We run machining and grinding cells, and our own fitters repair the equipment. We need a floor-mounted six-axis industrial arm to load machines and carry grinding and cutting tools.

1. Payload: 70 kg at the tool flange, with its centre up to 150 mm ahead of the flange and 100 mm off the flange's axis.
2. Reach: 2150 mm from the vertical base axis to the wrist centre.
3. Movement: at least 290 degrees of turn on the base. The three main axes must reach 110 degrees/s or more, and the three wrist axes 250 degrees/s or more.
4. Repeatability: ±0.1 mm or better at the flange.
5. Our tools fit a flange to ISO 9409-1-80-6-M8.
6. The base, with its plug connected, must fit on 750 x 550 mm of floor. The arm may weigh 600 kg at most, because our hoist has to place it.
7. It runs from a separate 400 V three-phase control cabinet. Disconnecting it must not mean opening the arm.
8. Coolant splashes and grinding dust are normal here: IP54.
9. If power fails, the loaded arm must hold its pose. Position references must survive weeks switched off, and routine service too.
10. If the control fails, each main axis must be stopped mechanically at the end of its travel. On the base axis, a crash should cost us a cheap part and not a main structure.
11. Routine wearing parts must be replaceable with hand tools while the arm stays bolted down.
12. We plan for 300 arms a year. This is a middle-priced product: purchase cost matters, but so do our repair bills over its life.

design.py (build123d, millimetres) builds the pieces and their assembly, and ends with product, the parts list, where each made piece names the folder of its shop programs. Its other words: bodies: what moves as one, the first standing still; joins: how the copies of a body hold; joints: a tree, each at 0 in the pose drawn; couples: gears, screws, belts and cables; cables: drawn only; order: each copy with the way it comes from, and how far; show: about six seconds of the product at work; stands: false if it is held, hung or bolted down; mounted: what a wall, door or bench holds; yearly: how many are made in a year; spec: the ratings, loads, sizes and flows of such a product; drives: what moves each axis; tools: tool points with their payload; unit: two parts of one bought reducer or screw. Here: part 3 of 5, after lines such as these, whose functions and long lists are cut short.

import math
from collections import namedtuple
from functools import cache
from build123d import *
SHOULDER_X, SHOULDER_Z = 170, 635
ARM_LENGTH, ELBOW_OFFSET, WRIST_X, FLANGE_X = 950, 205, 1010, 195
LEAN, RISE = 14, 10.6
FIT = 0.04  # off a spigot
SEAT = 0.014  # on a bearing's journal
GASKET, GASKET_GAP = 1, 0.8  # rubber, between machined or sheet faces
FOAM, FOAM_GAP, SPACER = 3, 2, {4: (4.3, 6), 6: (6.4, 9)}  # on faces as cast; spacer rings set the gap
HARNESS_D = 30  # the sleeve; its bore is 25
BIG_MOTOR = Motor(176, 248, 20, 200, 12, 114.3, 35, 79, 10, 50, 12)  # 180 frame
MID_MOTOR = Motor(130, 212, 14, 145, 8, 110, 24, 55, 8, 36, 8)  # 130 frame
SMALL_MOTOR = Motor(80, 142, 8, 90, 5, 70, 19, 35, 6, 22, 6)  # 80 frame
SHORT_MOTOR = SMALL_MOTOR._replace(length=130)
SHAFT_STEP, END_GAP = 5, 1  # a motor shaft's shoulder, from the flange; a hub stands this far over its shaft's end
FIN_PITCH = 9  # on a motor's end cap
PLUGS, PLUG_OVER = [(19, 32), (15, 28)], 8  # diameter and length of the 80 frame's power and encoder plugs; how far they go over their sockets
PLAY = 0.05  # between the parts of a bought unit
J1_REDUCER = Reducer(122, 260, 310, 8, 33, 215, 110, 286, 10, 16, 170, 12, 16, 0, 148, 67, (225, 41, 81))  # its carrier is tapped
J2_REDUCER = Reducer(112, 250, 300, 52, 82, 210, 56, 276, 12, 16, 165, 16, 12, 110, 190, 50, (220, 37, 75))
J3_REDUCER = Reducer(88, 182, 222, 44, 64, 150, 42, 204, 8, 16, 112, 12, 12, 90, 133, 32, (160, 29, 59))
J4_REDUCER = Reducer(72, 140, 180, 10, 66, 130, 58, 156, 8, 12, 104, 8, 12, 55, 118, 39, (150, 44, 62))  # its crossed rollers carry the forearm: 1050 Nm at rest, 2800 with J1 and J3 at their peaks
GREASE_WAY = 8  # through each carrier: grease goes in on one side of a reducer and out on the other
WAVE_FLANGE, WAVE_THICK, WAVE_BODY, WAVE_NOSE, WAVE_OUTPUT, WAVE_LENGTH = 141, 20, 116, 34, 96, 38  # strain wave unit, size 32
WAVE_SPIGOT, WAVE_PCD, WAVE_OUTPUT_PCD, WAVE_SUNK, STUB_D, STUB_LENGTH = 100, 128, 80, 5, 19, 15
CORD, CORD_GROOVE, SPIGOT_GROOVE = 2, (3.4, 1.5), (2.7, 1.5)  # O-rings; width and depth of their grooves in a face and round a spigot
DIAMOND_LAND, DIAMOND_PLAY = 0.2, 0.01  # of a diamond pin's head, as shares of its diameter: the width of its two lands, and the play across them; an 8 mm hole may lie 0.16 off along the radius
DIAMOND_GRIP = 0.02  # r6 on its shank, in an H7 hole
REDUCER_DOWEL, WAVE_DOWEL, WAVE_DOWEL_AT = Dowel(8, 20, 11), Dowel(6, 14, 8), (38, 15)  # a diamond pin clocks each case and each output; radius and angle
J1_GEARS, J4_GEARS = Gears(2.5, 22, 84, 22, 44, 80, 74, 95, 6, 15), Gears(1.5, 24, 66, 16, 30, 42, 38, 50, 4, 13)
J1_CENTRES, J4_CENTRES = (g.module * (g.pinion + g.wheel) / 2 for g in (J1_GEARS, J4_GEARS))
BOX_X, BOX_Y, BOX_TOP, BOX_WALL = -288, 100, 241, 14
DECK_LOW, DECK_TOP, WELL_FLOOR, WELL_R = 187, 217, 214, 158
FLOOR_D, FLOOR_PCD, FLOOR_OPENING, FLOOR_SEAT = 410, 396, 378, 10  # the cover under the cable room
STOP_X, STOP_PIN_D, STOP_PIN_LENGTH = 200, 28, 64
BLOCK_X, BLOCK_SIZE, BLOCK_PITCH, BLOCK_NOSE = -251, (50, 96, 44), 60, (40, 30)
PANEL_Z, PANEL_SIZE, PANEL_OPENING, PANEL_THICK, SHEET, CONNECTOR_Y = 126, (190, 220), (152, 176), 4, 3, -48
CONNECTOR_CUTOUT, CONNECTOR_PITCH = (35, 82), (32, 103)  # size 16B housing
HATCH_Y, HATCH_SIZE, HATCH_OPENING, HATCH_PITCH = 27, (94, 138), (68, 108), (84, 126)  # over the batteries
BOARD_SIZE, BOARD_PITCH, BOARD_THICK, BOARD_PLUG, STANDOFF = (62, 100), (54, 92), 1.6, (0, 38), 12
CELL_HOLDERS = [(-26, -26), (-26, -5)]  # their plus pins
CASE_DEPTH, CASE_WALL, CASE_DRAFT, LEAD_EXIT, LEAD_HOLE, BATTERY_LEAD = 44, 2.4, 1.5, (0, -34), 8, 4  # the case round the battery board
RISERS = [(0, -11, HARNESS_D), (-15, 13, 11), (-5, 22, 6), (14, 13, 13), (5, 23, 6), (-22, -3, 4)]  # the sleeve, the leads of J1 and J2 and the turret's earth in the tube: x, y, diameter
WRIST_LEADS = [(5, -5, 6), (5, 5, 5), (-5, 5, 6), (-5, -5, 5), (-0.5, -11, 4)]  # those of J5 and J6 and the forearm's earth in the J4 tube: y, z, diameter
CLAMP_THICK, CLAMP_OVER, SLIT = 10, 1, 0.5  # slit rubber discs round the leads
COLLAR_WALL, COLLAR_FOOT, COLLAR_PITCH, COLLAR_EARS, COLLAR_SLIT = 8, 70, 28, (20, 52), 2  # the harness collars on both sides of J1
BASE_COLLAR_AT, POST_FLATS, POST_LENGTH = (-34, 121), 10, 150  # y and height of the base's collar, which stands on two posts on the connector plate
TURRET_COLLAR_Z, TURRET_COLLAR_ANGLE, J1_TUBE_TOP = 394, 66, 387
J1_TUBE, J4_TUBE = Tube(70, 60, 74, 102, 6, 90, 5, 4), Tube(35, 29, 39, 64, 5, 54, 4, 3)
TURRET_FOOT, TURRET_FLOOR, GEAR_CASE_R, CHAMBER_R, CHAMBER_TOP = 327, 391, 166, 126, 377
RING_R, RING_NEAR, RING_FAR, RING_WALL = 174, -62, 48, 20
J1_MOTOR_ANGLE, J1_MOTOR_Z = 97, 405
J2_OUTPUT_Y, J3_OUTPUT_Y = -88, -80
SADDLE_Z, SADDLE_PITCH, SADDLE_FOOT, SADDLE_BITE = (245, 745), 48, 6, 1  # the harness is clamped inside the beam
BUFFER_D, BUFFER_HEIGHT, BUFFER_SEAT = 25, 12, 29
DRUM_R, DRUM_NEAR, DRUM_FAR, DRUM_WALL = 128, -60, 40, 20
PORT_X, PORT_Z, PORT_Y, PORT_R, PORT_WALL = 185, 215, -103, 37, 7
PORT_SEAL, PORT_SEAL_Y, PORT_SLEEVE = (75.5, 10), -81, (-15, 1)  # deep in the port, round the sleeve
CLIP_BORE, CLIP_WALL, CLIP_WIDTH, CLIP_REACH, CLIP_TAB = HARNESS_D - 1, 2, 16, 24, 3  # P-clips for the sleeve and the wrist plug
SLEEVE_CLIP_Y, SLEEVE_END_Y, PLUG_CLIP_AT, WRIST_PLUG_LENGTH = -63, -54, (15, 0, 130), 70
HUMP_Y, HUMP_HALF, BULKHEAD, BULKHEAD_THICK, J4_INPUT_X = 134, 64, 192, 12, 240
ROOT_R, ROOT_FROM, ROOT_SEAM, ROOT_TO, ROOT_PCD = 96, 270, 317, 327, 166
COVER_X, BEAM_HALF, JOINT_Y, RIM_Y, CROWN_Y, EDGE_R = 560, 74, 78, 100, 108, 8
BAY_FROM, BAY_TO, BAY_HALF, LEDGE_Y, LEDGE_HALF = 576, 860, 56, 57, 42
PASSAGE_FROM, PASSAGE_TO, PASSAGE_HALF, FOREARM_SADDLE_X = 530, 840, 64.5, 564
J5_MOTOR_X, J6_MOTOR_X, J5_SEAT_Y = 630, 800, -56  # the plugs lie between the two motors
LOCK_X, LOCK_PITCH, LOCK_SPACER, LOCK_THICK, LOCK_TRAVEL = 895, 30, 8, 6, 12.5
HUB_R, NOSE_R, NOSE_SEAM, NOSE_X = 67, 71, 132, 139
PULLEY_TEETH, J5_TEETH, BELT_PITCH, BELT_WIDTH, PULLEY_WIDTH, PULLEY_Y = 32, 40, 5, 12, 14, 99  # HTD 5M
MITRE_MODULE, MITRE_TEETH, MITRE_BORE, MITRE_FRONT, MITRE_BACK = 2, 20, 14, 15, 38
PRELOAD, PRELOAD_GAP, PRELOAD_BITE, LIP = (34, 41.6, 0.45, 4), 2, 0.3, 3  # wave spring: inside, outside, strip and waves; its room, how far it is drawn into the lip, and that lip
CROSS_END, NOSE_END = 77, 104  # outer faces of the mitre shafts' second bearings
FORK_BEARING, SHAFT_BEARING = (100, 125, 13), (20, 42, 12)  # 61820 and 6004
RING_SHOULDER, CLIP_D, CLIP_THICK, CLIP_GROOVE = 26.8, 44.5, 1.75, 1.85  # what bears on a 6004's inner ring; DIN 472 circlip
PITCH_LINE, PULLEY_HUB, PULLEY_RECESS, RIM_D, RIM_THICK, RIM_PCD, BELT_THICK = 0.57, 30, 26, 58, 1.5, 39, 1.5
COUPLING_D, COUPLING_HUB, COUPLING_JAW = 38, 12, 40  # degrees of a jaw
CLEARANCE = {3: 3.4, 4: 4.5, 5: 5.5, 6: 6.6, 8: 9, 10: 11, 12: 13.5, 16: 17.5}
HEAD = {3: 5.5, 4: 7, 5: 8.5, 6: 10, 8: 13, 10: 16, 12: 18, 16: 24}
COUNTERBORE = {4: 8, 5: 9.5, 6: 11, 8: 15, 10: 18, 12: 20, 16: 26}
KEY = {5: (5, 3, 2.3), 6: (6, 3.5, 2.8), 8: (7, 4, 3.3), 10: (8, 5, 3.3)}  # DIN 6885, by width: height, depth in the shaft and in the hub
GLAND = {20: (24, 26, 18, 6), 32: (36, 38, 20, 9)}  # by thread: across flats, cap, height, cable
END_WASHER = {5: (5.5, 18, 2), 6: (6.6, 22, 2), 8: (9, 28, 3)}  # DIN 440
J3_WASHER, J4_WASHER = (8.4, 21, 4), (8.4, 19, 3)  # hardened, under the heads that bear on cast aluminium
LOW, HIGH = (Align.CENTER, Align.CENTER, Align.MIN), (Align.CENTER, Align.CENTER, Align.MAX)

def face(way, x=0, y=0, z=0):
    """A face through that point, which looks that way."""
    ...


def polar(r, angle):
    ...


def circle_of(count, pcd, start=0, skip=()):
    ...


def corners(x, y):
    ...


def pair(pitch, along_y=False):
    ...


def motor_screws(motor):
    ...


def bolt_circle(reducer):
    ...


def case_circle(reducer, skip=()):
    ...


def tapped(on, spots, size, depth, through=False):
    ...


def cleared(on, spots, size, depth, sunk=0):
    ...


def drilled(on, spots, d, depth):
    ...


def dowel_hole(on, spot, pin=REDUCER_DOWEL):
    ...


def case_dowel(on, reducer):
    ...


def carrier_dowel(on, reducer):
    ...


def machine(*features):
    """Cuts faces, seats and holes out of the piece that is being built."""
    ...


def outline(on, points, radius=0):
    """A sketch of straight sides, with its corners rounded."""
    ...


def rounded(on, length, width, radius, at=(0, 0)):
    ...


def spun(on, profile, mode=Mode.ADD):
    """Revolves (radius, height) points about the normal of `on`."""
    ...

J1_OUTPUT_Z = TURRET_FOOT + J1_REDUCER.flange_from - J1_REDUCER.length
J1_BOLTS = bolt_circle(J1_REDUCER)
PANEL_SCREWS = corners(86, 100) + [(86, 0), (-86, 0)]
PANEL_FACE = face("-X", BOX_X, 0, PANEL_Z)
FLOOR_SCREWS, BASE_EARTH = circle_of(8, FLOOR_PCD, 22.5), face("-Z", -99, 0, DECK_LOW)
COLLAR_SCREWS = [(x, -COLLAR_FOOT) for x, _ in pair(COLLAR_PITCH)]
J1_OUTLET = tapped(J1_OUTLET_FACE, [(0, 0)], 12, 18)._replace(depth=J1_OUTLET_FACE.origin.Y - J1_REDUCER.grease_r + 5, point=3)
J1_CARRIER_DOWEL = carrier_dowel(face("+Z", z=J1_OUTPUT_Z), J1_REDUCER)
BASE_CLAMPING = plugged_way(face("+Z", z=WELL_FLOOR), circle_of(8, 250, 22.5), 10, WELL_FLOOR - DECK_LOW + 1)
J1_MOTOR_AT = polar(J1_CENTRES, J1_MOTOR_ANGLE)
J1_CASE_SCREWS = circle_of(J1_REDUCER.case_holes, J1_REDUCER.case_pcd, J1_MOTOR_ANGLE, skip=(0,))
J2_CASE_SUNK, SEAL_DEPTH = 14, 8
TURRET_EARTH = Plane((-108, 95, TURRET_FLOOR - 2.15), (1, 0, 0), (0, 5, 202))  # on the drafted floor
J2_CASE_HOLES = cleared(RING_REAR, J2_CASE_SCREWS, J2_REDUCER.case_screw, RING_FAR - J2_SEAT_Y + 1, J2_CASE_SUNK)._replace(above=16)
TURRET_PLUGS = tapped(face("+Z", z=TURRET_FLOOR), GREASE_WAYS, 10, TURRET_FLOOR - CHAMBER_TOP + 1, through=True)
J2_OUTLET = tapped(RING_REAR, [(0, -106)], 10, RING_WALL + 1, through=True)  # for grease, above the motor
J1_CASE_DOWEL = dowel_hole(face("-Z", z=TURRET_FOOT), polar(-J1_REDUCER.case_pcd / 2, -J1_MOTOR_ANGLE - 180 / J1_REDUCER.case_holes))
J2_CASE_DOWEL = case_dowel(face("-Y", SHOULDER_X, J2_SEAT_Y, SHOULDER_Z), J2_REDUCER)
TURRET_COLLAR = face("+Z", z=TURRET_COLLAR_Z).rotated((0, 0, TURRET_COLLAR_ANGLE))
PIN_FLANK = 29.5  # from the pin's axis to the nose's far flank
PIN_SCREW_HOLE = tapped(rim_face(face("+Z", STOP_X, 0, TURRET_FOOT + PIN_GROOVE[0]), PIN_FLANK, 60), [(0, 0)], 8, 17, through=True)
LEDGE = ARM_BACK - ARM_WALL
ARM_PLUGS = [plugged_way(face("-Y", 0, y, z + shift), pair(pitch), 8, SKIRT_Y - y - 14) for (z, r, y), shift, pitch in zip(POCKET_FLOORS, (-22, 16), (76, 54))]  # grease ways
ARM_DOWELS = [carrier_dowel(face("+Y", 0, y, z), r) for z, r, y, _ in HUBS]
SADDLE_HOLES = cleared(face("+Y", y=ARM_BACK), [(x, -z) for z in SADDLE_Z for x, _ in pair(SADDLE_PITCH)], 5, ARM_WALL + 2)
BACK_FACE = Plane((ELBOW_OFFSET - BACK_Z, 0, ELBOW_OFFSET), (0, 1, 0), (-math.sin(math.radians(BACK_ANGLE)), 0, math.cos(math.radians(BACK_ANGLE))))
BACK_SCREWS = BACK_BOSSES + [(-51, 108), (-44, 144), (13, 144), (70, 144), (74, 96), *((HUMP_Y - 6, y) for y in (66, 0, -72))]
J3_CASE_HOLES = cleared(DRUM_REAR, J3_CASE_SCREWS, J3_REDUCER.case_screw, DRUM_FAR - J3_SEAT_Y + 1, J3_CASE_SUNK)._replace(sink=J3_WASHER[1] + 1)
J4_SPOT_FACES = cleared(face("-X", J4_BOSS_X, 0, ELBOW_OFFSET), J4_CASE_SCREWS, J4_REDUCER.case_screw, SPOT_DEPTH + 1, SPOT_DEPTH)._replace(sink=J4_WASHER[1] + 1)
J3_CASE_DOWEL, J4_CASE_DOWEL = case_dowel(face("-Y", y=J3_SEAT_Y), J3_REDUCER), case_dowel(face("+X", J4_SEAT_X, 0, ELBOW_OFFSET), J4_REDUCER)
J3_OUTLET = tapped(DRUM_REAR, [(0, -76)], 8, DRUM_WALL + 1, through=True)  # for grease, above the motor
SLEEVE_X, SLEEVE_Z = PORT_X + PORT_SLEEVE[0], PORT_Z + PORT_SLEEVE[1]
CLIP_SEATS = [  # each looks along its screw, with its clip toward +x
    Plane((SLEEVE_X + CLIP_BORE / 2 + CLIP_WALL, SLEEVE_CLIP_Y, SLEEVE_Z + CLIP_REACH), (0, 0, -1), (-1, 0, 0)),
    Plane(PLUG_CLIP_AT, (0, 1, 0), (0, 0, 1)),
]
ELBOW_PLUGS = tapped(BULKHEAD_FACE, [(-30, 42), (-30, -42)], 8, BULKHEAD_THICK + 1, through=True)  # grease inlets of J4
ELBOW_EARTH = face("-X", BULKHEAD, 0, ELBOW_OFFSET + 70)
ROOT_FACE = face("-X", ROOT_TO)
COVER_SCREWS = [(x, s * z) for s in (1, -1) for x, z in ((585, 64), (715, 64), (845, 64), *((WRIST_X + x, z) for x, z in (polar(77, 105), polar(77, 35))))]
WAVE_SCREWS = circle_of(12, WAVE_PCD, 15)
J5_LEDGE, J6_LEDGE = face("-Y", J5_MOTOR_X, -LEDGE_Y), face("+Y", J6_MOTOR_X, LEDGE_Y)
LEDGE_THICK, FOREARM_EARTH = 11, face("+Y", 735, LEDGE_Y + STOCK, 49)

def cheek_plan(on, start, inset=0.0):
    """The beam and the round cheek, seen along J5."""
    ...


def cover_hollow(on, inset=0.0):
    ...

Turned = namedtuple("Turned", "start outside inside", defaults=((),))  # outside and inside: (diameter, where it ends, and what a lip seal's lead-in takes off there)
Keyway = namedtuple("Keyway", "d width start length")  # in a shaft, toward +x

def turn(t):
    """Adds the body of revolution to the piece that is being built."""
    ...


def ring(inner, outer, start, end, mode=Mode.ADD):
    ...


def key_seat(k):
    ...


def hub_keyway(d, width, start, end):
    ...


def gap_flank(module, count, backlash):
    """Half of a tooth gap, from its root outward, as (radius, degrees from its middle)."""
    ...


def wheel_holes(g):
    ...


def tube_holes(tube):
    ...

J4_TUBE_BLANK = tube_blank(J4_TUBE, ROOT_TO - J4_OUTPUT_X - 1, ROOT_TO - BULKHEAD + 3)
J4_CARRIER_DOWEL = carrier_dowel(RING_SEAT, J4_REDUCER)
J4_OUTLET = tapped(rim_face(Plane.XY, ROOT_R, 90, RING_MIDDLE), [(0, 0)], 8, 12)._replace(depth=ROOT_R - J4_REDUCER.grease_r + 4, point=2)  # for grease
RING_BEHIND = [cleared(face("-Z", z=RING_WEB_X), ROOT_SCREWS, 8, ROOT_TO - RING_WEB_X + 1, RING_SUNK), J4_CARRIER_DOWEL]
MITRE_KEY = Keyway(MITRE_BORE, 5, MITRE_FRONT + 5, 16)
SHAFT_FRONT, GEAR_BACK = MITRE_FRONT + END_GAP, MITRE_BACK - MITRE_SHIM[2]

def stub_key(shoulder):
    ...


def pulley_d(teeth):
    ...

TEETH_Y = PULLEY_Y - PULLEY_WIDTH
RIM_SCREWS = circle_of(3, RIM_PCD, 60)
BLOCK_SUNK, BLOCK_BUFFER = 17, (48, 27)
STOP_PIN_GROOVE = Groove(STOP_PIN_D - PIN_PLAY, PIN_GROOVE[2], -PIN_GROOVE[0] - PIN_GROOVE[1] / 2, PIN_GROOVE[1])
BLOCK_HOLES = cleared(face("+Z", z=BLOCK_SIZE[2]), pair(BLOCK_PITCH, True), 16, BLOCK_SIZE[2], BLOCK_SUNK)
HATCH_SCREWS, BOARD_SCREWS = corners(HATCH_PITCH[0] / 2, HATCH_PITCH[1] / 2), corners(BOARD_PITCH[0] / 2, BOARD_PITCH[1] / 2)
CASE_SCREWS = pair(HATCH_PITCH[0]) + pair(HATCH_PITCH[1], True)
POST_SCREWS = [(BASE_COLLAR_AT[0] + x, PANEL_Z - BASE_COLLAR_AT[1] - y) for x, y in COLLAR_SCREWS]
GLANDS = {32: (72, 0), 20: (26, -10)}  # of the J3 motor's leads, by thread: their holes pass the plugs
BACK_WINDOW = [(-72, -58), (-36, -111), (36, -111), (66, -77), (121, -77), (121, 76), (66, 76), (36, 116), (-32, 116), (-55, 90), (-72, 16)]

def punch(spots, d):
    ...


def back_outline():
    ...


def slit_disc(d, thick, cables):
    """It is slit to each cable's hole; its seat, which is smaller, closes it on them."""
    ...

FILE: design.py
def make_j1_harness_clamp():
    return slit_disc(J1_TUBE.bore + CLAMP_OVER, CLAMP_THICK, RISERS)


def make_j4_harness_clamp():
    return slit_disc(HARNESS_D, CLAMP_THICK, WRIST_LEADS)


def make_port_seal():
    return slit_disc(*PORT_SEAL, [(*PORT_SLEEVE, CLIP_BORE)])


COLLAR_EAR = face("+X", COLLAR_EARS[0] / 2, COLLAR_EARS[1] - 7, CLAMP_THICK / 2)
EAR_THICK = (COLLAR_EARS[0] - COLLAR_SLIT) / 2
COLLAR_HOLES = cleared(face("+Z", z=CLAMP_THICK), COLLAR_SCREWS, 6, CLAMP_THICK)
COLLAR_CROSS_HOLES = [cleared(COLLAR_EAR, [(0, 0)], 5, EAR_THICK + 0.5), tapped(face("-X", -COLLAR_EAR.origin.X, *tuple(COLLAR_EAR.origin)[1:]), [(0, 0)], 5, EAR_THICK + 0.5, through=True)]


def make_harness_collar():
    """Its cross screw draws it shut on a slit rubber disc."""
    with BuildPart() as collar:
        with BuildSketch() as plan:
            Circle(J1_TUBE.bore / 2 + COLLAR_WALL)
            Rectangle(COLLAR_PITCH + 18, COLLAR_FOOT + 9, align=(Align.CENTER, Align.MAX))
            Rectangle(*COLLAR_EARS, align=(Align.CENTER, Align.MIN))
            fillet(plan.vertices().filter_by(lambda v: abs(v.Y) > 1), 2)
            Circle(J1_TUBE.bore / 2, mode=Mode.SUBTRACT)
            Rectangle(COLLAR_SLIT, COLLAR_EARS[1], align=(Align.CENTER, Align.MIN), mode=Mode.SUBTRACT)
        extrude(amount=CLAMP_THICK)
        machine(COLLAR_HOLES, *COLLAR_CROSS_HOLES)
    return collar.part


def make_floor_cover():
    with BuildPart() as cover:
        with BuildSketch():
            Circle(FLOOR_D / 2)
            punch(FLOOR_SCREWS, CLEARANCE[4])
        extrude(amount=SHEET)
    return cover.part


def make_elbow_cover():
    with BuildPart() as cover:
        with BuildSketch():
            add(back_outline())
            punch(BACK_SCREWS, CLEARANCE[4])
            for size, spot in GLANDS.items():
                punch([spot], size + 0.4)
        extrude(amount=SHEET)
    return cover.part


def gasket(outside, window, spots, hole, thick=GASKET):
    with BuildPart() as part:
        with BuildSketch():
            add(outside)
            add(window, mode=Mode.SUBTRACT)
            punch(spots, hole)
        extrude(amount=thick)
    return part.part


def make_floor_gasket():
    return gasket(Circle(FLOOR_D / 2), Circle(FLOOR_OPENING / 2), FLOOR_SCREWS, CLEARANCE[4])


def make_collar_gasket():
    """It closes the top of the J1 tube, under the turret's collar and its rubber disc."""
    with BuildPart() as part:
        with BuildSketch():
            Circle(J1_TUBE.bore / 2 + COLLAR_WALL)
            Circle(J1_TUBE.bore / 2 - 2, mode=Mode.SUBTRACT)
        extrude(amount=FOAM)
    return part.part


def make_plate_gasket():
    return gasket(rounded(Plane.XY, *PANEL_SIZE, 6), rounded(Plane.XY, *PANEL_OPENING, 12), PANEL_SCREWS, SPACER[6][1], FOAM)


def make_hatch_gasket():
    return gasket(rounded(Plane.XY, *HATCH_SIZE, 5), rounded(Plane.XY, *HATCH_OPENING, 4), HATCH_SCREWS + CASE_SCREWS, CLEARANCE[4])


def make_elbow_gasket():
    return gasket(back_outline(), outline(Plane.XY, BACK_WINDOW, 8), BACK_SCREWS, SPACER[4][1], FOAM)


def make_side_gasket():
    return gasket(cheek_plan(Plane.XY, COVER_X + 1, 0.3), cover_hollow(Plane.XY, -1), COVER_SCREWS, CLEARANCE[4])


def make_battery_board():
    with BuildPart() as board:
        with BuildSketch():
            RectangleRounded(*BOARD_SIZE, 3)
            punch(BOARD_SCREWS, 3.2)
            punch([(x + dx, y + dy) for x, y in CELL_HOLDERS for dx, dy in ((2.75, 6), (49.23, -6))], 2.64)  # Keystone 2460
        extrude(amount=BOARD_THICK)
    return board.part


# ================================================================ bought units
def motor_sockets(m):
    """Power and encoder, toward -y: x, distance from the motor's end, base size, base height, barrel diameter, height."""
    return {176: [(0, 52, 44, 34, 28, 59), (14, 18, 22, 20, 14, 34)], 130: [(0, 63, 44, 24, 26, 49), (28, 30, 22, 8, 12, 20)], 80: [(0, 46, 24, 10, 15, 20), (0, 16, 18, 8, 11, 18)]}[m.frame]


def socket_face(m, which):
    """The end of a motor's power (0) or encoder (1) socket."""
    x, z, *_, high = motor_sockets(m)[which]
    return face("-Y", x, -m.frame / 2 - high, z - m.length)


def motor_plug(which):
    (d, length), barrel = PLUGS[which], motor_sockets(SMALL_MOTOR)[which][4]
    with BuildPart() as plug:
        turn(Turned(-PLUG_OVER, [(d, length / 2), (d - 4, length - PLUG_OVER)]))
        ring(0, barrel, -PLUG_OVER, 0, Mode.SUBTRACT)
    return plug.part


def motor_key(m):
    return Keyway(m.shaft, m.key, m.reach - m.key_length - 3, m.key_length)


def rotor_end_hole(m):
    return tapped(face("+Z", z=m.reach), [(0, 0)], m.end_screw, 2.5 * m.end_screw)


@cache
def stator(m):
    """A servo motor's case, with its brake and encoder; z = 0 is its flange."""
    half, cap, fin = m.frame / 2, m.length - m.frame / 5, m.frame / 16
    with BuildPart() as case:
        extrude(rounded(Plane.XY, m.frame, m.frame, m.frame / 10), -m.flange)
        ring(0, m.spigot - FIT, 0, 3)
        ring(m.spigot - FIT, m.spigot + 2 * CORD_GROOVE[0], -CORD_GROOVE[1], 0, Mode.SUBTRACT)
        with BuildSketch(Plane.XY.offset(-m.flange)):
            Rectangle(m.frame, m.frame)
            Rectangle(*[m.pcd - HEAD[m.screw] - 2] * 2, rotation=45, mode=Mode.INTERSECT)
        extrude(amount=m.flange - cap)
        spun(Plane.XY, [(0, -cap), (half - 1, -cap), (half - 2, fin - m.length + 2), (half - 4, fin - m.length), (0, fin - m.length)])
        with BuildSketch(Plane.XY.offset(fin - m.length)):
            with GridLocations(0, FIN_PITCH, 1, round(0.7 * m.frame / FIN_PITCH)):
                Rectangle(m.frame, 2)
            Circle(half - 4.5, mode=Mode.INTERSECT)
        extrude(amount=-fin)
        for way, side in (("+X", 1), ("-X", -1)):
            extrude(rounded(face(way, side * half, 0, -cap / 2 - m.flange / 2), 0.32 * m.frame, 0.8 * (cap - m.flange), 2), -3, mode=Mode.SUBTRACT)
        for x, z, size, base, barrel, high in motor_sockets(m):
            extrude(rounded(face("-Y", x, -half + 18, z - m.length), size, size, 2), base + 18)
            spun(face("-Y", x, -half, z - m.length), [(0, 0), (barrel / 2, 0), (barrel / 2, high), (0, high)])
        if m is BIG_MOTOR:  # the brake's terminal box
            extrude(rounded(face("+Y", 0, 66, -m.length + 60), 108, 48, 2), 29)
        ring(0, m.shaft + 6 + 2 * PLAY, -20, 3, Mode.SUBTRACT)
        ring(0, half + 2 * PLAY, -cap / 1.5 - PLAY, -20 + PLAY, Mode.SUBTRACT)
        machine(cleared(face("-Z", z=-m.flange), motor_screws(m), m.screw, m.flange + 1)._replace(above=0))
    return case.part


@cache
def rotor(m):
    with BuildPart() as part:
        turn(Turned(-(m.length - m.frame / 5) / 1.5, [(m.frame / 2, -20), (m.shaft + 6, SHAFT_STEP), (m.shaft - SEAT, m.reach)]))
        key_seat(motor_key(m))
        machine(rotor_end_hole(m))
    return part.part


def case_holes(r):
    on, thick = face("-Z", z=r.flange_from), r.flange_to - r.flange_from
    if not r.bolt_length:
        return cleared(on, case_circle(r), r.case_screw, thick)
    return tapped(on, case_circle(r), r.case_screw, min(thick, 3.5 * r.case_screw), through=thick <= 3.5 * r.case_screw)


def bolt_seat(r):
    """Where the heads of the through bolts bear."""
    return r.length - r.bolt_length + 1.5 * r.bolt


def carrier_holes(r):
    if r.bolt_length:
        return cleared(face("-Z"), bolt_circle(r), r.bolt, r.length, bolt_seat(r))
    return tapped(face("+Z", z=r.length), bolt_circle(r), r.bolt, 2 * r.bolt)


def sleeve_holes(g):
    return tapped(face("-Z", z=-g.sleeve), circle_of(6, g.pcd), g.screw, 3 * g.screw)


END_WALL, DRAW_BOLT = 4, 40  # of a hollow reducer's case; length of the bolt through an input gear


def reducer_case(r, hollow=False):
    """The case of a cycloidal reducer, with its pin ring, main bearings and lip seal."""
    with BuildPart() as case:
        rear = [(r.body - 10, r.flange_from - 12)] if r.flange_from > 12 else []
        wall = [(r.core + 2 * PLAY, END_WALL)] if hollow else []
        front = [(r.body, r.length - 6)] if r.flange_to < r.length - 6 else []
        bore, (race, start, end) = r.carrier + 2 * PLAY, r.race
        turn(Turned(0, [*rear, (r.body - FIT, r.flange_from), (r.flange, r.flange_to), *front],
                    [*wall, (bore, start - PLAY), (race + 2 * PLAY, end + PLAY), (bore, r.length - 6)]))
        ring(r.body - FIT, r.body + 2 * CORD_GROOVE[0], r.flange_from, r.flange_from + CORD_GROOVE[1], Mode.SUBTRACT)
        machine(case_holes(r), case_dowel(face("-Z", z=r.flange_from), r))
        if hollow:
            machine(drilled(face("-Z"), circle_of(8, 2 * r.grease_r), GREASE_WAY, END_WALL))
        if hollow and r.bolt_length:
            machine(drilled(face("-Z"), bolt_circle(r), COUNTERBORE[r.bolt], END_WALL))
    return case.part


def reducer_carrier(r, gears=None):
    with BuildPart() as carrier:
        bore, end = r.core + 2 * PLAY, r.length * 3 / 4
        inside = [(bore, r.length / 2 - PLAY), (bore + 6, end + PLAY), (gears.bore, r.length)] if gears else [(bore, end + 2), (12, r.length)]
        turn(Turned(END_WALL + PLAY if gears else 0, [(r.carrier - FIT, r.race[1]), (r.race[0], r.race[2]), (r.carrier - FIT, r.length)], inside))
        ring(r.face_ring - 1, r.face_ring - 1 + 2 * CORD_GROOVE[0], r.length - CORD_GROOVE[1], r.length, Mode.SUBTRACT)
        machine(carrier_holes(r), carrier_dowel(face("+Z", z=r.length), r), drilled(face("-Z"), pair(2 * r.grease_r, True), GREASE_WAY, r.length))
    return carrier.part


def reducer_sleeve(r, g):
    """The input sleeve of a hollow reducer, to which the centre gear is screwed."""
    with BuildPart() as sleeve:
        turn(Turned(-g.sleeve - 4, [(g.pilot - FIT, -g.sleeve), (r.core, r.length / 2), (r.core + 6, r.length * 3 / 4)], [(g.bore, r.length * 3 / 4)]))
        machine(sleeve_holes(g))
    return sleeve.part


def draw_bolt_seat(motor):
    return motor.reach + DRAW_BOLT - 2 * motor.end_screw


def reducer_input(r, motor, gap):
    """The input gear, from the flange of a motor that stands `gap` off the reducer; a bolt draws it against the shaft's shoulder."""
    bottom, end = motor.reach + END_GAP, gap + r.length * 3 / 4
    with BuildPart() as gear:
        turn(Turned(SHAFT_STEP, [(r.core, end)], [(motor.shaft, bottom), (CLEARANCE[motor.end_screw], draw_bolt_seat(motor)), (COUNTERBORE[motor.end_screw], end)]))
        hub_keyway(motor.shaft, motor.key, SHAFT_STEP, bottom)
    return gear.part


WAVE_OUTPUT_FACE = face("+Z", z=WAVE_LENGTH)
WAVE_OUTPUT_HOLES = [tapped(WAVE_OUTPUT_FACE, circle_of(12, WAVE_OUTPUT_PCD), 8, 21), dowel_hole(WAVE_OUTPUT_FACE, polar(*WAVE_DOWEL_AT), WAVE_DOWEL)]
WAVE_INPUT_HOLE = tapped(face("-Z", z=-END_GAP - STUB_LENGTH), [(0, 0)], 6, 15)
WAVE_KEY = stub_key(-END_GAP - STUB_LENGTH)


def wave_case(sunk_from):
    """The circular spline with its crossed roller bearing; its screws' heads are sunk on one side."""
    with BuildPart() as case:
        bore = WAVE_OUTPUT + 2 * PLAY
        turn(Turned(-4, [(WAVE_SPIGOT - FIT, 0), (WAVE_FLANGE, WAVE_THICK), (WAVE_BODY - FIT, WAVE_NOSE)], [(40, 0), (26 + 2 * PLAY, 8), (bore, 16 - PLAY), (bore + 8, 28 + PLAY), (bore, WAVE_NOSE)]))
        ring(WAVE_SPIGOT - FIT, WAVE_SPIGOT + 2 * CORD_GROOVE[0], 0, CORD_GROOVE[1], Mode.SUBTRACT)
        machine(cleared(face("-Z") if sunk_from == "input" else face("+Z", z=WAVE_THICK), WAVE_SCREWS, 5, WAVE_THICK, WAVE_SUNK))
    return case.part


def make_wave_output():
    with BuildPart() as output:
        turn(Turned(8 + PLAY, [(WAVE_OUTPUT - FIT, 16), (WAVE_OUTPUT + 8, 28), (WAVE_OUTPUT - FIT, WAVE_LENGTH)]))
        ring(0, 60 + 2 * PLAY, 8, 18 + PLAY, Mode.SUBTRACT)
        machine(*WAVE_OUTPUT_HOLES)
    return output.part


def make_wave_generator():
    with BuildPart() as generator:
        turn(Turned(-END_GAP - STUB_LENGTH, [(STUB_D - SEAT, -END_GAP), (26, 8 + PLAY), (60, 18)]))
        key_seat(WAVE_KEY)
        machine(WAVE_INPUT_HOLE)
    return generator.part


def make_mitre_gear():
    """Its apex is the origin; the Zerol teeth are drawn straight and thin."""
    pitch, lean = MITRE_MODULE * MITRE_TEETH / 2, math.sqrt(0.5)
    cone = pitch / lean
    with BuildPart() as gear:
        tip, root, near = MITRE_MODULE * lean, 1.6 * MITRE_MODULE * lean, 0.72
        spun(Plane.XY, [(MITRE_BORE / 2, MITRE_FRONT), ((pitch - root) * near, MITRE_FRONT), ((pitch + tip) * near, (pitch - tip) * near), (pitch + tip, pitch - tip),
                        (pitch - 2 * root, pitch + 2 * root), (RING_SHOULDER / 2, pitch + 2 * root), (RING_SHOULDER / 2, GEAR_BACK), (MITRE_BORE / 2, GEAR_BACK)])
        flank = gap_flank(MITRE_MODULE, 2 * cone / MITRE_MODULE, 0.2)
        back = [Vector(pitch + (x - cone) * lean, y, pitch - (x - cone) * lean) for x, y in [polar(r, a) for r, a in flank] + [polar(r, -a) for r, a in flank[::-1]]]
        gap = Solid.make_loft([Wire.make_polygon([p * k for p in back]) for k in (0.6, 1.05)], ruled=True)
        with PolarLocations(0, MITRE_TEETH, 180 / MITRE_TEETH):
            add(gap, mode=Mode.SUBTRACT)
        hub_keyway(MITRE_BORE, MITRE_KEY.width, MITRE_FRONT - 2, MITRE_BACK)
    return gear.part


COUPLING_GAP = NOSE_X - END_GAP - NOSE_END - 2 * COUPLING_HUB


def jaws(count, span, start, low, high):
    """Sectors of the coupling's rim."""
    with BuildSketch(Plane.XY.offset(low)) as sectors:
        with PolarLocations(0, count, start):
            Polygon((0, 0), polar(COUPLING_D, -span / 2), polar(COUPLING_D, span / 2), align=None)
        Circle(COUPLING_D / 2, mode=Mode.INTERSECT)
        Circle(COUPLING_D / 3, mode=Mode.SUBTRACT)
    extrude(sectors.sketch, high - low)


COUPLING_HOLES = [cleared(face("+Y", -14, 13, 7), [(0, 0)], 4, 13, 8)._replace(above=4), tapped(face("+Y", -14, -SLIT, 7), [(0, 0)], 4, 16, through=True)._replace(above=0)]


def make_coupling():
    """One of the two clamping hubs of a jaw coupling."""
    with BuildPart() as hub:
        turn(Turned(0, [(RING_SHOULDER - 1, 2.5), (COUPLING_D, COUPLING_HUB)], [(STUB_D, COUPLING_HUB)]))
        jaws(3, COUPLING_JAW, 30, COUPLING_HUB - 1, COUPLING_HUB + COUPLING_GAP - 1)
        hub_keyway(STUB_D, 6, 0, COUPLING_HUB)
        extrude(outline(Plane.XY, [(0, -SLIT), (-COUPLING_D, -SLIT), (-COUPLING_D, SLIT), (0, SLIT)]), COUPLING_HUB, dir=(0, 0, 1), mode=Mode.SUBTRACT)
        machine(*COUPLING_HOLES)
    return hub.part


def make_coupling_spider():
    with BuildPart() as spider:
        jaws(6, 60 - COUPLING_JAW, 0, 0, COUPLING_GAP)
        with BuildSketch(Plane.XY.offset(COUPLING_GAP / 2)):
            Circle(COUPLING_D / 3 - 0.3)
            with PolarLocations(COUPLING_D / 3, 6):
                Rectangle(3, 3)
        extrude(amount=1.5, both=True)
    return spider.part


def make_wrist_plug():
    """A round in-line connector, mated, with a cord grip at each end; z runs from its middle."""
    half = WRIST_PLUG_LENGTH / 2
    with BuildPart() as plug:
        turn(Turned(-half, [(CLIP_BORE - 1, 6 - half), (CLIP_BORE, 0), (CLIP_BORE + 3, 14), (CLIP_BORE, half - 6), (CLIP_BORE - 1, half)]))
    return plug.part


def make_connector():
    """A size 16B bulkhead housing with two levers, and its mated hood."""
    with BuildPart() as plug:
        extrude(rounded(Plane.XY, 43, 113, 4), 4)
        extrude(rounded(Plane.XY, CONNECTOR_CUTOUT[0] - 1, CONNECTOR_CUTOUT[1] - 2, 3), -22)
        extrude(rounded(Plane.XY, 41, 91, 5), 30)
        with BuildPart() as hood:
            extrude(outline(Plane.YZ.offset(-21.5), [(-46.5, 30), (46.5, 30), (46.5, 56), (37, 104), (-37, 104), (-46.5, 56)]), 43, dir=(1, 0, 0))
            fillet(hood.edges().filter_by(lambda e: e.center().Z > 31), 3)
        for side in (1, -1):
            extrude(outline(Plane.YZ.offset(side * 20.5), [(-20, 66), (20, 66), (31, 76), (27, 98), (-27, 98), (-31, 76)], 2), 2, dir=(side, 0, 0), mode=Mode.SUBTRACT)
            for end in (1, -1):
                lever = [(end * y, z) for y, z in ((22, 10), (36, 7), (50, 12), (66, 10), (66, 22), (50, 26), (40, 47), (26, 47), (30, 28))]
                extrude(outline(Plane.YZ.offset(side * 22), lever, 3), 2, dir=(side, 0, 0))
                for y, z, r in ((31, 16, 5), (33, 40, 3.5)):
                    spun(face("+X" if side > 0 else "-X", side * 20, end * y, z), [(0, 0), (r, 0), (r, 6.5), (0, 6.5)])
        for end in (1, -1):
            extrude(rounded(Plane.YZ.offset(-23), 10, 14, 3, (end * 62.5, 16)), 46)
        machine(cleared(face("+Z", z=4), corners(CONNECTOR_PITCH[0] / 2, CONNECTOR_PITCH[1] / 2), 4, 4))
    return plug.part


# ---------------------------------------------------------------- standard parts
BUFFER_STUD, GLAND_NUT, LUG_LENGTH, LUG_THICK, LUG_BARREL, LOCK_WASHER = 10, 3, 20, 1, 6, (6.4, 11, 0.7)


@cache
def screw(size, length, head=None):
    """A socket screw; z = 0 is under its head."""
    across, high = head or (HEAD[size], size)
    with BuildPart() as part:
        c = min(0.12 * size, 0.6)
        edge = 0.6 * high if head else 0.1 * high
        spun(Plane.XY, [(0, -length), (size / 2 - c, -length), (size / 2, c - length), (size / 2, 0), (across / 2, 0), (across / 2, high - edge), (across / 2 - edge, high), (0, high)])
        with BuildSketch(Plane.XY.offset(high)):
            RegularPolygon((0.3 if head else 0.4) * size, 6, major_radius=False)
        extrude(amount=-0.55 * high, mode=Mode.SUBTRACT)
    return part.part


@cache
def grub(size, length):
    with BuildPart() as part:
        turn(Turned(-length, [(size, 0)]))
        with BuildSketch():
            RegularPolygon(size / 4, 6, major_radius=False)
        extrude(amount=-0.4 * size, mode=Mode.SUBTRACT)
    return part.part


@cache
def bush(inner, outer, length):
    with BuildPart() as part:
        ring(inner, outer, 0, length)
    return part.part


@cache
def dowel(d, length):
    with BuildPart() as pin:
        Cylinder(d / 2, length, align=LOW)
        chamfer(pin.edges().filter_by(GeomType.CIRCLE), d / 10)
    return pin.part


@cache
def diamond_pin(pin):
    """Its round shank is pressed in; its head bears on two lands, toward +y and -y, and stands clear along x."""
    r, land = pin.d / 2, DIAMOND_LAND * pin.d / 2
    with BuildPart() as part:
        add(dowel(pin.d + DIAMOND_GRIP, pin.length))
        with BuildSketch(Plane.XY.offset(pin.sunk)):
            Circle(pin.d)
            with BuildSketch(mode=Mode.SUBTRACT):
                Polygon((land, r), (-land, r), (-0.7 * r, 0), (-land, -r), (land, -r), (0.7 * r, 0), align=None)
                Circle(r * (1 - DIAMOND_PLAY), mode=Mode.INTERSECT)
        extrude(amount=pin.length - pin.sunk, mode=Mode.SUBTRACT)
    return part.part


@cache
def key(k):
    """It lies as in its shaft."""
    high, deep, _ = KEY[k.width]
    with BuildPart() as part:
        with BuildSketch(Plane.YZ):
            SlotOverall(k.length, k.width, rotation=90)
        extrude(amount=high)
    return Pos(k.d / 2 - deep, 0, k.start + k.length / 2) * part.part


@cache
def o_ring(bore):
    with BuildPart() as part:
        Torus((bore + CORD) / 2, CORD / 2)
    return part.part


def lip_seal(shaft, outer, width=SEAL_DEPTH):
    with BuildPart() as seal:
        r, wall = shaft / 2, outer / 2 + 0.12  # its rubber skin is oversize
        spun(Plane.XY, [(r + 0.6, 0), (wall, 0), (wall, width), (wall - 1.5, width), (wall - 1.5, 2), (r + 2, 2), (r + 2, width - 1), (r + 0.6, width - 1), (r - 0.2, width - 2.5)])
    return seal.part


def tube_liner(tube):
    """It keeps the leads off the tube's edge; z = 0 is the tube's end."""
    with BuildPart() as liner:
        r = tube.bore / 2
        spun(Plane.XY, [(r - 1, -10), (r + 0.04, -10), (r + 0.04, 0), (r + 3, 0), (r + 3, 3), (r - 1, 3)])
        fillet(liner.edges().group_by(Axis.Z)[-1].sort_by(SortBy.LENGTH)[0], 2.5)
    return liner.part


def fork_bearing_ring(outer):
    bore, outside, width = FORK_BEARING
    with BuildPart() as part:
        race = [(bore + 8, 0), (bore + 8, 3.5), (bore + 16, 3.5), (bore + 16, width - 3.5), (bore + 8, width - 3.5), (bore + 8, width)]
        if outer:
            spun(Plane.XY, [(outside / 2, 0), *((d / 2 + PLAY, z + PLAY * (0 < z < width) * (1 if z > 6 else -1)) for d, z in race), (outside / 2, width)])
        else:
            spun(Plane.XY, [(bore / 2, 0), *((d / 2, z) for d, z in race), (bore / 2, width)])
    return part.part


def make_preload_spring():
    """A wave spring; z = 0 is the lip, and its crests touch the bearing."""
    inner, outer, strip, waves = PRELOAD
    swing = (PRELOAD_GAP + PRELOAD_BITE - strip) / 2
    with BuildPart() as spring:
        rims = [Edge.make_spline([Vector(*polar(d / 2, a), swing * (1 + math.cos(math.radians(waves * a))) - PRELOAD_BITE) for a in range(0, 360, 5)], periodic=True) for d in (inner, outer)]
        add(Solid.extrude(Face.make_surface_from_curves(*rims), (0, 0, strip)))
    return spring.part


POST_HOLES = [tapped(on, [(0, 0)], 6, 14) for on in (face("-Z"), face("+Z", z=POST_LENGTH))]


def make_collar_post():
    with BuildPart() as post:
        with BuildSketch():
            RegularPolygon(POST_FLATS / 2, 6, major_radius=False)
        extrude(amount=POST_LENGTH)
        machine(*POST_HOLES)
    return post.part


def make_circlip():
    with BuildPart() as clip:
        with BuildSketch():
            Circle(CLIP_D / 2)
            with Locations((1, 0)):
                Circle(19.2, mode=Mode.SUBTRACT)
            with Locations((19.3, 7), (19.3, -7)):
                Circle(2.6)
            Circle(CLIP_D / 2, mode=Mode.INTERSECT)
            with Locations((20, 0)):
                Rectangle(10, 9, mode=Mode.SUBTRACT)
            punch([(19, 7), (19, -7)], 2)
        extrude(amount=CLIP_THICK)
    return clip.part


def belt(centres, teeth):
    """From a motor's pulley to one of so many teeth."""
    small, large = pulley_d(PULLEY_TEETH) / 2, pulley_d(teeth) / 2
    leaves = 90 + math.degrees(math.asin((large - small) / centres))
    with BuildPart() as part:
        with BuildSketch():
            for grow, mode in ((BELT_THICK, Mode.ADD), (0, Mode.SUBTRACT)):
                with BuildLine():
                    arcs = CenterArc((0, 0), small + grow, leaves, 360 - 2 * leaves), CenterArc((centres, 0), large + grow, leaves, -2 * leaves)
                    for end in (0, 1):
                        Line(arcs[0] @ end, arcs[1] @ end)
                make_face(mode=mode)
        extrude(amount=BELT_WIDTH)
    return part.part


def make_buffer():
    with BuildPart() as buffer:
        spun(Plane.XY, [(0, -BUFFER_STUD), (4, -BUFFER_STUD), (4, 0), (BUFFER_D / 2, 0), (BUFFER_D / 2, BUFFER_HEIGHT), (0, BUFFER_HEIGHT)])
        fillet(buffer.edges().sort_by(Axis.Z)[-1], 4)
    return buffer.part


SADDLE_NUTS = tapped(face("-Z"), pair(SADDLE_PITCH), 5, SADDLE_FOOT, through=True)


def make_saddle():
    """It squeezes the harness sleeve."""
    r, middle = HARNESS_D / 2, HARNESS_D / 2 - SADDLE_BITE
    with BuildPart() as saddle:
        with BuildSketch(Plane.XZ.offset(-9)):
            Rectangle(SADDLE_PITCH + 12, SADDLE_FOOT, align=(Align.CENTER, Align.MIN))
            for grow, mode in ((2, Mode.ADD), (0, Mode.SUBTRACT)):
                Rectangle(2 * (r + grow), middle, align=(Align.CENTER, Align.MIN), mode=mode)
                with Locations((0, middle)):
                    Circle(r + grow, mode=mode)
            Rectangle(SADDLE_PITCH, 4, align=(Align.CENTER, Align.MAX), mode=Mode.SUBTRACT)
        extrude(amount=18)
        machine(SADDLE_NUTS)
    return saddle.part


def make_cable_clip():
    """A lined P-clip; its screw's seat is the origin."""
    r = CLIP_BORE / 2 + CLIP_WALL
    with BuildPart() as clip:
        with BuildSketch(Plane.XZ):
            with Locations((-7, 0)):
                Rectangle(CLIP_REACH + 7, CLIP_TAB, align=(Align.MIN, Align.MIN))
            with Locations((CLIP_REACH, r)):
                Circle(r)
                Circle(CLIP_BORE / 2, mode=Mode.SUBTRACT)
        extrude(amount=CLIP_WIDTH / 2, both=True)
        machine(cleared(face("+Z", z=CLIP_TAB), [(0, 0)], 6, CLIP_TAB))
    return clip.part


def gland(size):
    flats, cap, high, bore = GLAND[size]
    with BuildPart() as part:
        with BuildSketch():
            RegularPolygon(flats / 2, 6, major_radius=False)
        extrude(amount=3.5)
        spun(Plane.XY, [(0, -8), (size / 2, -8), (size / 2, 0), (0.4 * flats, 3.5), (0.4 * flats, 5.5), (cap / 2, 5.5), (cap / 2, high - 5), (0.4 * flats, high), (0, high)])
        ring(0, bore, -8, high, Mode.SUBTRACT)
    return part.part


def gland_nut(size):
    with BuildPart() as nut:
        with BuildSketch():
            RegularPolygon(GLAND[size][0] / 2 + 1, 6, major_radius=False)
            Circle(size / 2, mode=Mode.SUBTRACT)
        extrude(amount=-GLAND_NUT)
    return nut.part


def make_earth_lug():
    with BuildPart() as lug:
        with BuildSketch():
            Circle(6)
            Rectangle(LUG_LENGTH - 5, 5, align=(Align.MIN, Align.CENTER))
            Circle(3.2, mode=Mode.SUBTRACT)
        extrude(amount=LUG_THICK)
        spun(face("+X", z=LUG_BARREL / 2 + 0.2), [(0, 10), (LUG_BARREL / 2, 10), (LUG_BARREL / 2, LUG_LENGTH), (0, LUG_LENGTH)])
    return lug.part


def make_battery_grommet():
    with BuildPart() as part:
        r, bore, wall = LEAD_HOLE / 2, BATTERY_LEAD, CASE_WALL
        spun(Plane.XY, [(bore / 2, -2), (r + 0.5, -2), (r + 1.5, 0), (r, 0), (r, wall), (r + 3, wall), (r + 2, wall + 2.5), (bore / 2, wall + 2.5)])
    return part.part


# ================================================================ where everything stands
def frame(parent, on, angle=0):
    return parent * on.location * Rot(Z=angle)


def spread(place, spots, lift=0):
    return [place * Pos(x, y, lift) for x, y in spots]


def heads(parent, holes, lift=0):
    """Where screws bear in these holes."""
    return spread(frame(parent, holes.face), holes.spots, lift - holes.sink_depth)


def headings(points):
    """At each point, the way of an arc through it and its neighbours."""
    pulls = [Vector(), *((b - a) / (b - a).dot(b - a) for a, b in zip(points, points[1:])), Vector()]
    return [(before + after).normalized() for before, after in zip(pulls, pulls[1:])]


def bundle(first, *points, sense=1):
    """Frames along the middle of a bundle of leads, without twist; a sense of -1 makes them look back."""
    path, planes = [first.origin, *map(Vector, points)], [first]
    for here, heading in zip(path[1:], headings(path)[1:]):
        x = planes[-1].x_dir
        planes.append(Plane(here, x - heading * x.dot(heading), heading * sense))
    return [plane.location for plane in planes]


FLOOR = Location()
SHOULDER = Pos(SHOULDER_X, 0, SHOULDER_Z)
ARM = SHOULDER * Rot(Y=-LEAN)
ARM_TOP = ARM * Pos(Z=ARM_LENGTH)
ELBOW = ARM_TOP * Rot(Y=LEAN - RISE)
FOREARM = ELBOW * Pos(Z=ELBOW_OFFSET)
FOREARM_OVER = FOREARM * Rot(X=180)
WRIST = FOREARM * Pos(X=WRIST_X)

# Reducers: the frame of the case, and that of the carrier
J2_INPUT_Y, J3_INPUT_Y = J2_OUTPUT_Y + J2_REDUCER.length, J3_OUTPUT_Y + J3_REDUCER.length
J1_CARRIER = frame(FLOOR, face("-Z", z=J1_OUTPUT_Z + J1_REDUCER.length))
J1_CASE = Rot(Z=J1_MOTOR_ANGLE + 180 / J1_REDUCER.case_holes) * J1_CARRIER
J1_SLEEVE = Rot(Z=J1_MOTOR_ANGLE + 180 / J1_GEARS.wheel) * J1_CARRIER
J2_CASE, J2_CARRIER = (frame(parent, face("-Y", y=J2_INPUT_Y)) for parent in (SHOULDER, ARM))
J3_CASE, J3_CARRIER = (frame(parent, face("-Y", y=J3_INPUT_Y)) for parent in (ELBOW, ARM_TOP))
J4_CASE, J4_SLEEVE = (frame(FOREARM, face("+X", J4_INPUT_X), angle) for angle in (0, 180 / J4_GEARS.wheel))
J5_WAVE = frame(WRIST, face("+Y", y=J5_SEAT_Y - WAVE_THICK))
J1_GEAR, J4_GEAR = (frame(sleeve, face("-Z", z=-g.sleeve)) for sleeve, g in ((J1_SLEEVE, J1_GEARS), (J4_SLEEVE, J4_GEARS)))

# Motors: z runs along the shaft, from the flange
J1_MOTOR = frame(FLOOR, face("-Z", *J1_MOTOR_AT, J1_MOTOR_Z))
J2_MOTOR, J3_MOTOR = frame(SHOULDER, face("-Y", y=RING_FAR)), frame(ELBOW, face("-Y", y=DRUM_FAR))
J4_MOTOR = frame(FOREARM, face("+X", BULKHEAD, J4_CENTRES), -90)
J5_PLATE, J6_PLATE = frame(FOREARM, J5_LEDGE), frame(FOREARM, J6_LEDGE)
J5_MOTOR, J6_MOTOR = J5_PLATE * Rot(Z=90), J6_PLATE * Rot(Z=-90)
J1_ROTOR, J4_ROTOR = J1_MOTOR * Rot(Z=180 - J1_MOTOR_ANGLE), J4_MOTOR * Rot(Z=-90)  # a tooth points at the wheel
J5_PULLEY, J6_PULLEY = J5_PLATE * Pos(Z=-LEDGE_Y), J6_PLATE * Pos(Z=-LEDGE_Y)

NEAR, FAR, AHEAD = (frame(WRIST, face(way)) for way in ("-Y", "+Y", "+X"))
NOSE_SHAFT = AHEAD * Rot(Z=180 / MITRE_TEETH)
J6_WAVE, J6_INPUT = AHEAD * Pos(Z=NOSE_X), NOSE_SHAFT * Pos(Z=NOSE_X)
ALONG_FOREARM = frame(FOREARM, face("+X"))
MITRE_FRONT_FACE = face("-Z", z=MITRE_FRONT)

J1_TUBE_AT, J4_TUBE_AT = Pos(Z=DECK_LOW), frame(FOREARM, ROOT_FACE)
UNDER = frame(FLOOR, face("-Z", z=FLOOR_SEAT - GASKET_GAP))
EARTHS = {"base": frame(FLOOR, BASE_EARTH, 180), "turret": frame(FLOOR, TURRET_EARTH, -80), "elbow": frame(ELBOW, ELBOW_EARTH, 135), "forearm": frame(FOREARM, FOREARM_EARTH, 180)}
PORT = frame(ELBOW, face("-Y", PORT_X, PORT_SEAL_Y, PORT_Z))
PANEL = frame(FLOOR, PANEL_FACE) * Pos(Z=FOAM_GAP)
HATCH = PANEL * Pos(HATCH_Y, 0, PANEL_THICK + GASKET_GAP)
CASE = PANEL * Pos(HATCH_Y, 0, -GASKET_GAP) * Rot(X=180)
BOARD = HATCH * Pos(Z=SHEET - STANDOFF) * Rot(X=180)
BACK = frame(ELBOW, BACK_FACE) * Pos(Z=FOAM_GAP)
BLOCK = Pos(BLOCK_X, 0, BOX_TOP + 2)
PIN = frame(FLOOR, face("-Z", STOP_X, 0, TURRET_FOOT))
SQUEEZED, FOAM_SQUEEZED = Pos(Z=-(GASKET + GASKET_GAP) / 2), Pos(Z=-(FOAM + FOAM_GAP) / 2)
BLOCK_BUFFERS = [frame(BLOCK, face(way, BLOCK_BUFFER[0], side * BLOCK_NOSE[1] / 2, BLOCK_BUFFER[1])) for way, side in (("-Y", -1), ("+Y", 1))]
SADDLES = [frame(ARM, face("-Y", 0, LEDGE - 1, z)) for z in SADDLE_Z]
FOREARM_SADDLE = frame(FOREARM, face("-Z", FOREARM_SADDLE_X, 0, PASSAGE_HALF), 90)
LOCKS = [frame(FOREARM, face(side, LOCK_X, y)) for side, y in (("-Y", -JOINT_Y), ("+Y", JOINT_Y))]
POSTS = spread(PANEL * Rot(X=180), [(x, -y) for x, y in POST_SCREWS])
COLLARS = {"base": frame(FLOOR, face("+X", PANEL.position.X + POST_LENGTH, *BASE_COLLAR_AT)), "turret": frame(FLOOR, TURRET_COLLAR)}
CLIPS = [frame(ELBOW, on) for on in CLIP_SEATS]
PLUG_FACE = face("+X", *CLIP_SEATS[1].from_local_coords((CLIP_REACH, -14, CLIP_BORE / 2 + CLIP_WALL)))
J1_LINER = frame(J1_TUBE_AT, face("-Z", z=-J1_TUBE.thick))
J4_LINERS = [frame(J4_TUBE_AT, face("-Z", z=-J4_TUBE.thick)), J4_TUBE_AT * Pos(Z=J4_TUBE_BLANK.outside[-1][1])]
WRIST_MOTORS = {"J4": (J4_MOTOR, SMALL_MOTOR), "J5": (J5_MOTOR, SMALL_MOTOR), "J6": (J6_MOTOR, SHORT_MOTOR)}
SOCKETS = [[frame(place, socket_face(m, which)) for place, m in WRIST_MOTORS.values()] for which in (0, 1)]
COUPLING_HUBS = [NOSE_SHAFT * Pos(Z=NOSE_END), frame(J6_INPUT, face("-Z", z=-END_GAP))]
DOWELS = {  # what each clocks, and the piece, link and hole that it is pressed into
    "J1 carrier": ("Base", FLOOR, J1_CARRIER_DOWEL), "J1 case": ("Turret", FLOOR, J1_CASE_DOWEL), "J2 case": ("Turret", FLOOR, J2_CASE_DOWEL),
    "J2 carrier": ("Upper arm", ARM, ARM_DOWELS[0]), "J3 carrier": ("Upper arm", ARM, ARM_DOWELS[1]), "J3 case": ("Elbow housing", ELBOW, J3_CASE_DOWEL),
    "J4 case": ("Elbow housing", ELBOW, J4_CASE_DOWEL), "J4 carrier": ("Forearm ring", ALONG_FOREARM, J4_CARRIER_DOWEL),
}

# Between the two collars of J1 the leads have 0.9 m for 165 degrees, and between plug and saddle of J4 0.95 m for 200
BASE_LOOP = bundle(Plane.XY.offset(TURRET_COLLAR_Z), (0, 0, TURRET_COLLAR_Z - 10), (0, 0, DECK_LOW + 4), (0, 0, DECK_LOW - J1_TUBE.thick),
                   (4, -10, 136), (42, -36, 78), (98, -28, 46), (141, 33, 36), (118, 102, 40), (52, 124, 68), (-4, 84, 94), (-41, 18, 109), (-86, -23, 118),
                   *((COLLARS["base"] * Pos(Z=z)).position for z in (CLAMP_THICK, 0)), sense=-1)
PLUG_REAR, PLUG_FRONT = (PLUG_FACE.offset(end * WRIST_PLUG_LENGTH / 2) for end in (-1, 1))
WRIST_FEED = bundle(PLUG_REAR, PLUG_REAR.offset(-3).origin, (-47, -12, 134), (-9, -51, 144), (57, -38, 157), (115, -23, 186), (146, -20, 202), (SLEEVE_X, SLEEVE_END_Y, SLEEVE_Z), sense=-1)
WRIST_CLIMB = bundle(PLUG_FRONT, PLUG_FRONT.offset(8).origin, (93, 23, 149), (158, 2, 201), *((BULKHEAD + x, 0, ELBOW_OFFSET) for x in (-6, 4)))
WRIST_LOOP = bundle(Plane(Pos(Z=-ELBOW_OFFSET) * WRIST_CLIMB[-1]), (ROOT_TO - 2, 0, 0), (ROOT_TO + 8, 0, 0), (360, -13, -4), (380, -21, -17), *((404 + 12 * k, *polar(48, 270 + 60 * k)) for k in range(9)), (536, 4, 49),
                    *((FOREARM_SADDLE_X + end * CLAMP_THICK / 2, 0, PASSAGE_HALF - HARNESS_D / 2 + SADDLE_BITE) for end in (-1, 1)))
RIMS = [pulley_at * Pos(Z=z) for pulley_at in (J5_PULLEY, J6_PULLEY) for z in (TEETH_Y - RIM_THICK, PULLEY_Y)]


def motor_heads(place, m):
    return spread(frame(place, face("-Z", z=-m.flange)), motor_screws(m))


def end_washer(place, z, size):
    return place * Pos(Z=z) * bush(*END_WASHER[size])


def end_head(place, z, size):
    return [place * Pos(Z=z + END_WASHER[size][2])]


def rim_heads(place):
    return spread(place, RIM_SCREWS, PULLEY_Y + RIM_THICK) + spread(frame(place, face("-Z", z=TEETH_Y - RIM_THICK)), RIM_SCREWS)


def on_washers(places, washer):
    return [place * Pos(Z=washer[2]) for place in places]


def seated(place, z):
    """Where an O-ring lies in the groove that begins at z."""
    return place * Pos(Z=z + CORD_GROOVE[1] / 2)


def pin_place(parent, hole):
    """On the floor of its hole, with x pointing away from the middle of the joint."""
    x, y = hole.spots[0]
    return frame(parent, hole.face) * Pos(x, y, -hole.depth) * Rot(Z=math.degrees(math.atan2(y, x)))


def pinned(parent, hole, pin):
    return pin_place(parent, hole) * diamond_pin(pin)


def spigot_ring(g):
    return round(g.d - 2 * g.depth) - 0.5


def output_ring(place, r):
    return seated(place, r.length - CORD_GROOVE[1]) * o_ring(r.face_ring)


Screws = namedtuple("Screws", "body size length places finish standard", defaults=("blackened steel", "ISO4762"))
WHITE, GREY, DARK = "#f1f0f3 paint", "#8d99a8 metallic paint", "#45464c paint"
SMALL_END, MID_END = SMALL_MOTOR.reach + END_GAP, MID_MOTOR.reach + END_GAP
# All but the earth screws are set with thread locker, which also seals the holes that go through; the blackened ones are of class 12.9.
# The aluminium is reckoned as cast, with a yield of 85 MPa and 78 in shear; the screws that bear on it or run in it are tightened to:
#   J3 case 22 kN and J4 case 18 kN: about 80 MPa under their washers; friction holds 1.6 and 2.5 times the peak torque
#   ring 18 kN, in 25 mm of thread that strips at 43
#   J5 case 7 kN, in steel inserts that pull out at 14 or more; J6 case 7 kN, in 15 mm of thread that strips at 16; friction holds 800 Nm
#   J5 output 25 kN, over a grip of 112 mm: 70 MPa under the trunnion; friction holds 1350 Nm, and 900 if the face were greasy
#   all others to 40% of what strips their thread
J3_WASHERS, J4_WASHERS = heads(ELBOW, J3_CASE_HOLES), heads(ELBOW, J4_SPOT_FACES)
SCREWS = {
    "J1 case screw": Screws("turret", 10, 45, spread(frame(FLOOR, face("-Z", z=J1_OUTPUT_Z + J1_REDUCER.length - J1_REDUCER.flange_to)), [(x, -y) for x, y in J1_CASE_SCREWS])),
    "J1 carrier screw": Screws("base", 12, 45, spread(frame(FLOOR, face("-Z", z=DECK_LOW)), J1_BOLTS)),
    "J1 tube screw": Screws("base", J1_TUBE.screw, 12, heads(J1_TUBE_AT, tube_holes(J1_TUBE))),
    "Deck plug": Screws("base", 10, 10, heads(FLOOR, BASE_CLAMPING), "zinc steel", "ISO4026"),
    **{f"{link.capitalize()} earth screw": Screws(link, 6, 10, [place * Pos(Z=LUG_THICK + LOCK_WASHER[2])], "zinc steel") for link, place in EARTHS.items()},
    "Floor screw": Screws("base", 4, 10, spread(UNDER, FLOOR_SCREWS, SHEET), "zinc steel"),
    "J1 gear screw": Screws("J1 input", 6, 25, heads(J1_GEAR, wheel_holes(J1_GEARS))),
    "J1 pinion screw": Screws("J1 rotor", 8, 20, end_head(J1_ROTOR, MID_END, 8)),
    "J1 motor screw": Screws("turret", 8, 30, motor_heads(J1_MOTOR, MID_MOTOR)),
    "J1 drain plug": Screws("base", 12, 12, heads(FLOOR, J1_OUTLET, -1), "zinc steel", "ISO4026"),
    **{f"{link.capitalize()} collar screw": Screws(link, 6, 20, spread(place, COLLAR_SCREWS, CLAMP_THICK), WHITE if link == "turret" else "zinc steel") for link, place in COLLARS.items()},
    **{f"{link.capitalize()} clamp screw": Screws(link, 5, 20, heads(place, COLLAR_CROSS_HOLES[0]), "zinc steel") for link, place in COLLARS.items()},
    "Stop pin screw": Screws("turret", 8, 16, heads(FLOOR, PIN_SCREW_HOLE, STOP_PIN_GROOVE.d / 2 - STOP_PIN_GROOVE.depth + 16 - PIN_FLANK), WHITE, "ISO4026"),
    "Stop block screw": Screws("base", 16, 50, heads(BLOCK, BLOCK_HOLES)),
    "J1 grease plug": Screws("turret", 10, 10, heads(FLOOR, TURRET_PLUGS), WHITE, "ISO4026"),
    "J2 bolt": Screws("upper arm", 16, J2_REDUCER.bolt_length, heads(J2_CARRIER, carrier_holes(J2_REDUCER))),
    "J2 case screw": Screws("turret", 12, J3_REDUCER.bolt_length, heads(FLOOR, J2_CASE_HOLES)),
    "J2 motor screw": Screws("turret", 12, 35, motor_heads(J2_MOTOR, BIG_MOTOR)),
    "J2 draw bolt": Screws("J2 rotor", BIG_MOTOR.end_screw, DRAW_BOLT, [J2_MOTOR * Pos(Z=draw_bolt_seat(BIG_MOTOR))]),
    "J2 grease plug": Screws("turret", 10, 10, heads(FLOOR, J2_OUTLET), WHITE, "ISO4026"),
    "Arm grease plug": Screws("upper arm", 8, 10, [place for holes in ARM_PLUGS for place in heads(ARM, holes)], WHITE, "ISO4026"),
    "Saddle screw": Screws("upper arm", 5, 18, heads(ARM, SADDLE_HOLES), WHITE),
    "J3 bolt": Screws("upper arm", 12, J3_REDUCER.bolt_length, heads(J3_CARRIER, carrier_holes(J3_REDUCER))),
    "J3 case screw": Screws("elbow", 8, 80, on_washers(J3_WASHERS, J3_WASHER)),
    "J3 motor screw": Screws("elbow", 8, 30, motor_heads(J3_MOTOR, MID_MOTOR)),
    "J3 draw bolt": Screws("J3 rotor", MID_MOTOR.end_screw, DRAW_BOLT, [J3_MOTOR * Pos(Z=draw_bolt_seat(MID_MOTOR))]),
    "J3 grease plug": Screws("elbow", 8, 10, heads(ELBOW, J3_OUTLET), WHITE, "ISO4026"),
    "J4 case screw": Screws("elbow", 8, 120, on_washers(J4_WASHERS, J4_WASHER)),
    "J4 bolt": Screws("forearm", 8, J4_REDUCER.bolt_length, heads(J4_CASE, carrier_holes(J4_REDUCER))),
    "J4 tube screw": Screws("forearm", J4_TUBE.screw, 10, heads(J4_TUBE_AT, tube_holes(J4_TUBE))),
    "J4 grease plug": Screws("elbow", 8, 10, heads(ELBOW, ELBOW_PLUGS), "zinc steel", "ISO4026"),
    "J4 gear screw": Screws("J4 input", 4, 25, heads(J4_GEAR, wheel_holes(J4_GEARS))),
    "J4 pinion screw": Screws("J4 rotor", 6, 16, end_head(J4_ROTOR, SMALL_END, 6)),
    "J4 motor screw": Screws("elbow", 5, 20, motor_heads(J4_MOTOR, SMALL_MOTOR)),
    "Elbow cover screw": Screws("elbow", 4, 12, spread(BACK, BACK_SCREWS, SHEET), WHITE),
    "Clip screw": Screws("elbow", 6, 12, [place * Pos(Z=CLIP_TAB) for place in CLIPS], "zinc steel"),
    "Ring screw": Screws("forearm", 8, 35, heads(ALONG_FOREARM, RING_BEHIND[0])),
    "Ring grease plug": Screws("forearm", 8, 10, heads(ALONG_FOREARM, J4_OUTLET), WHITE, "ISO4026"),
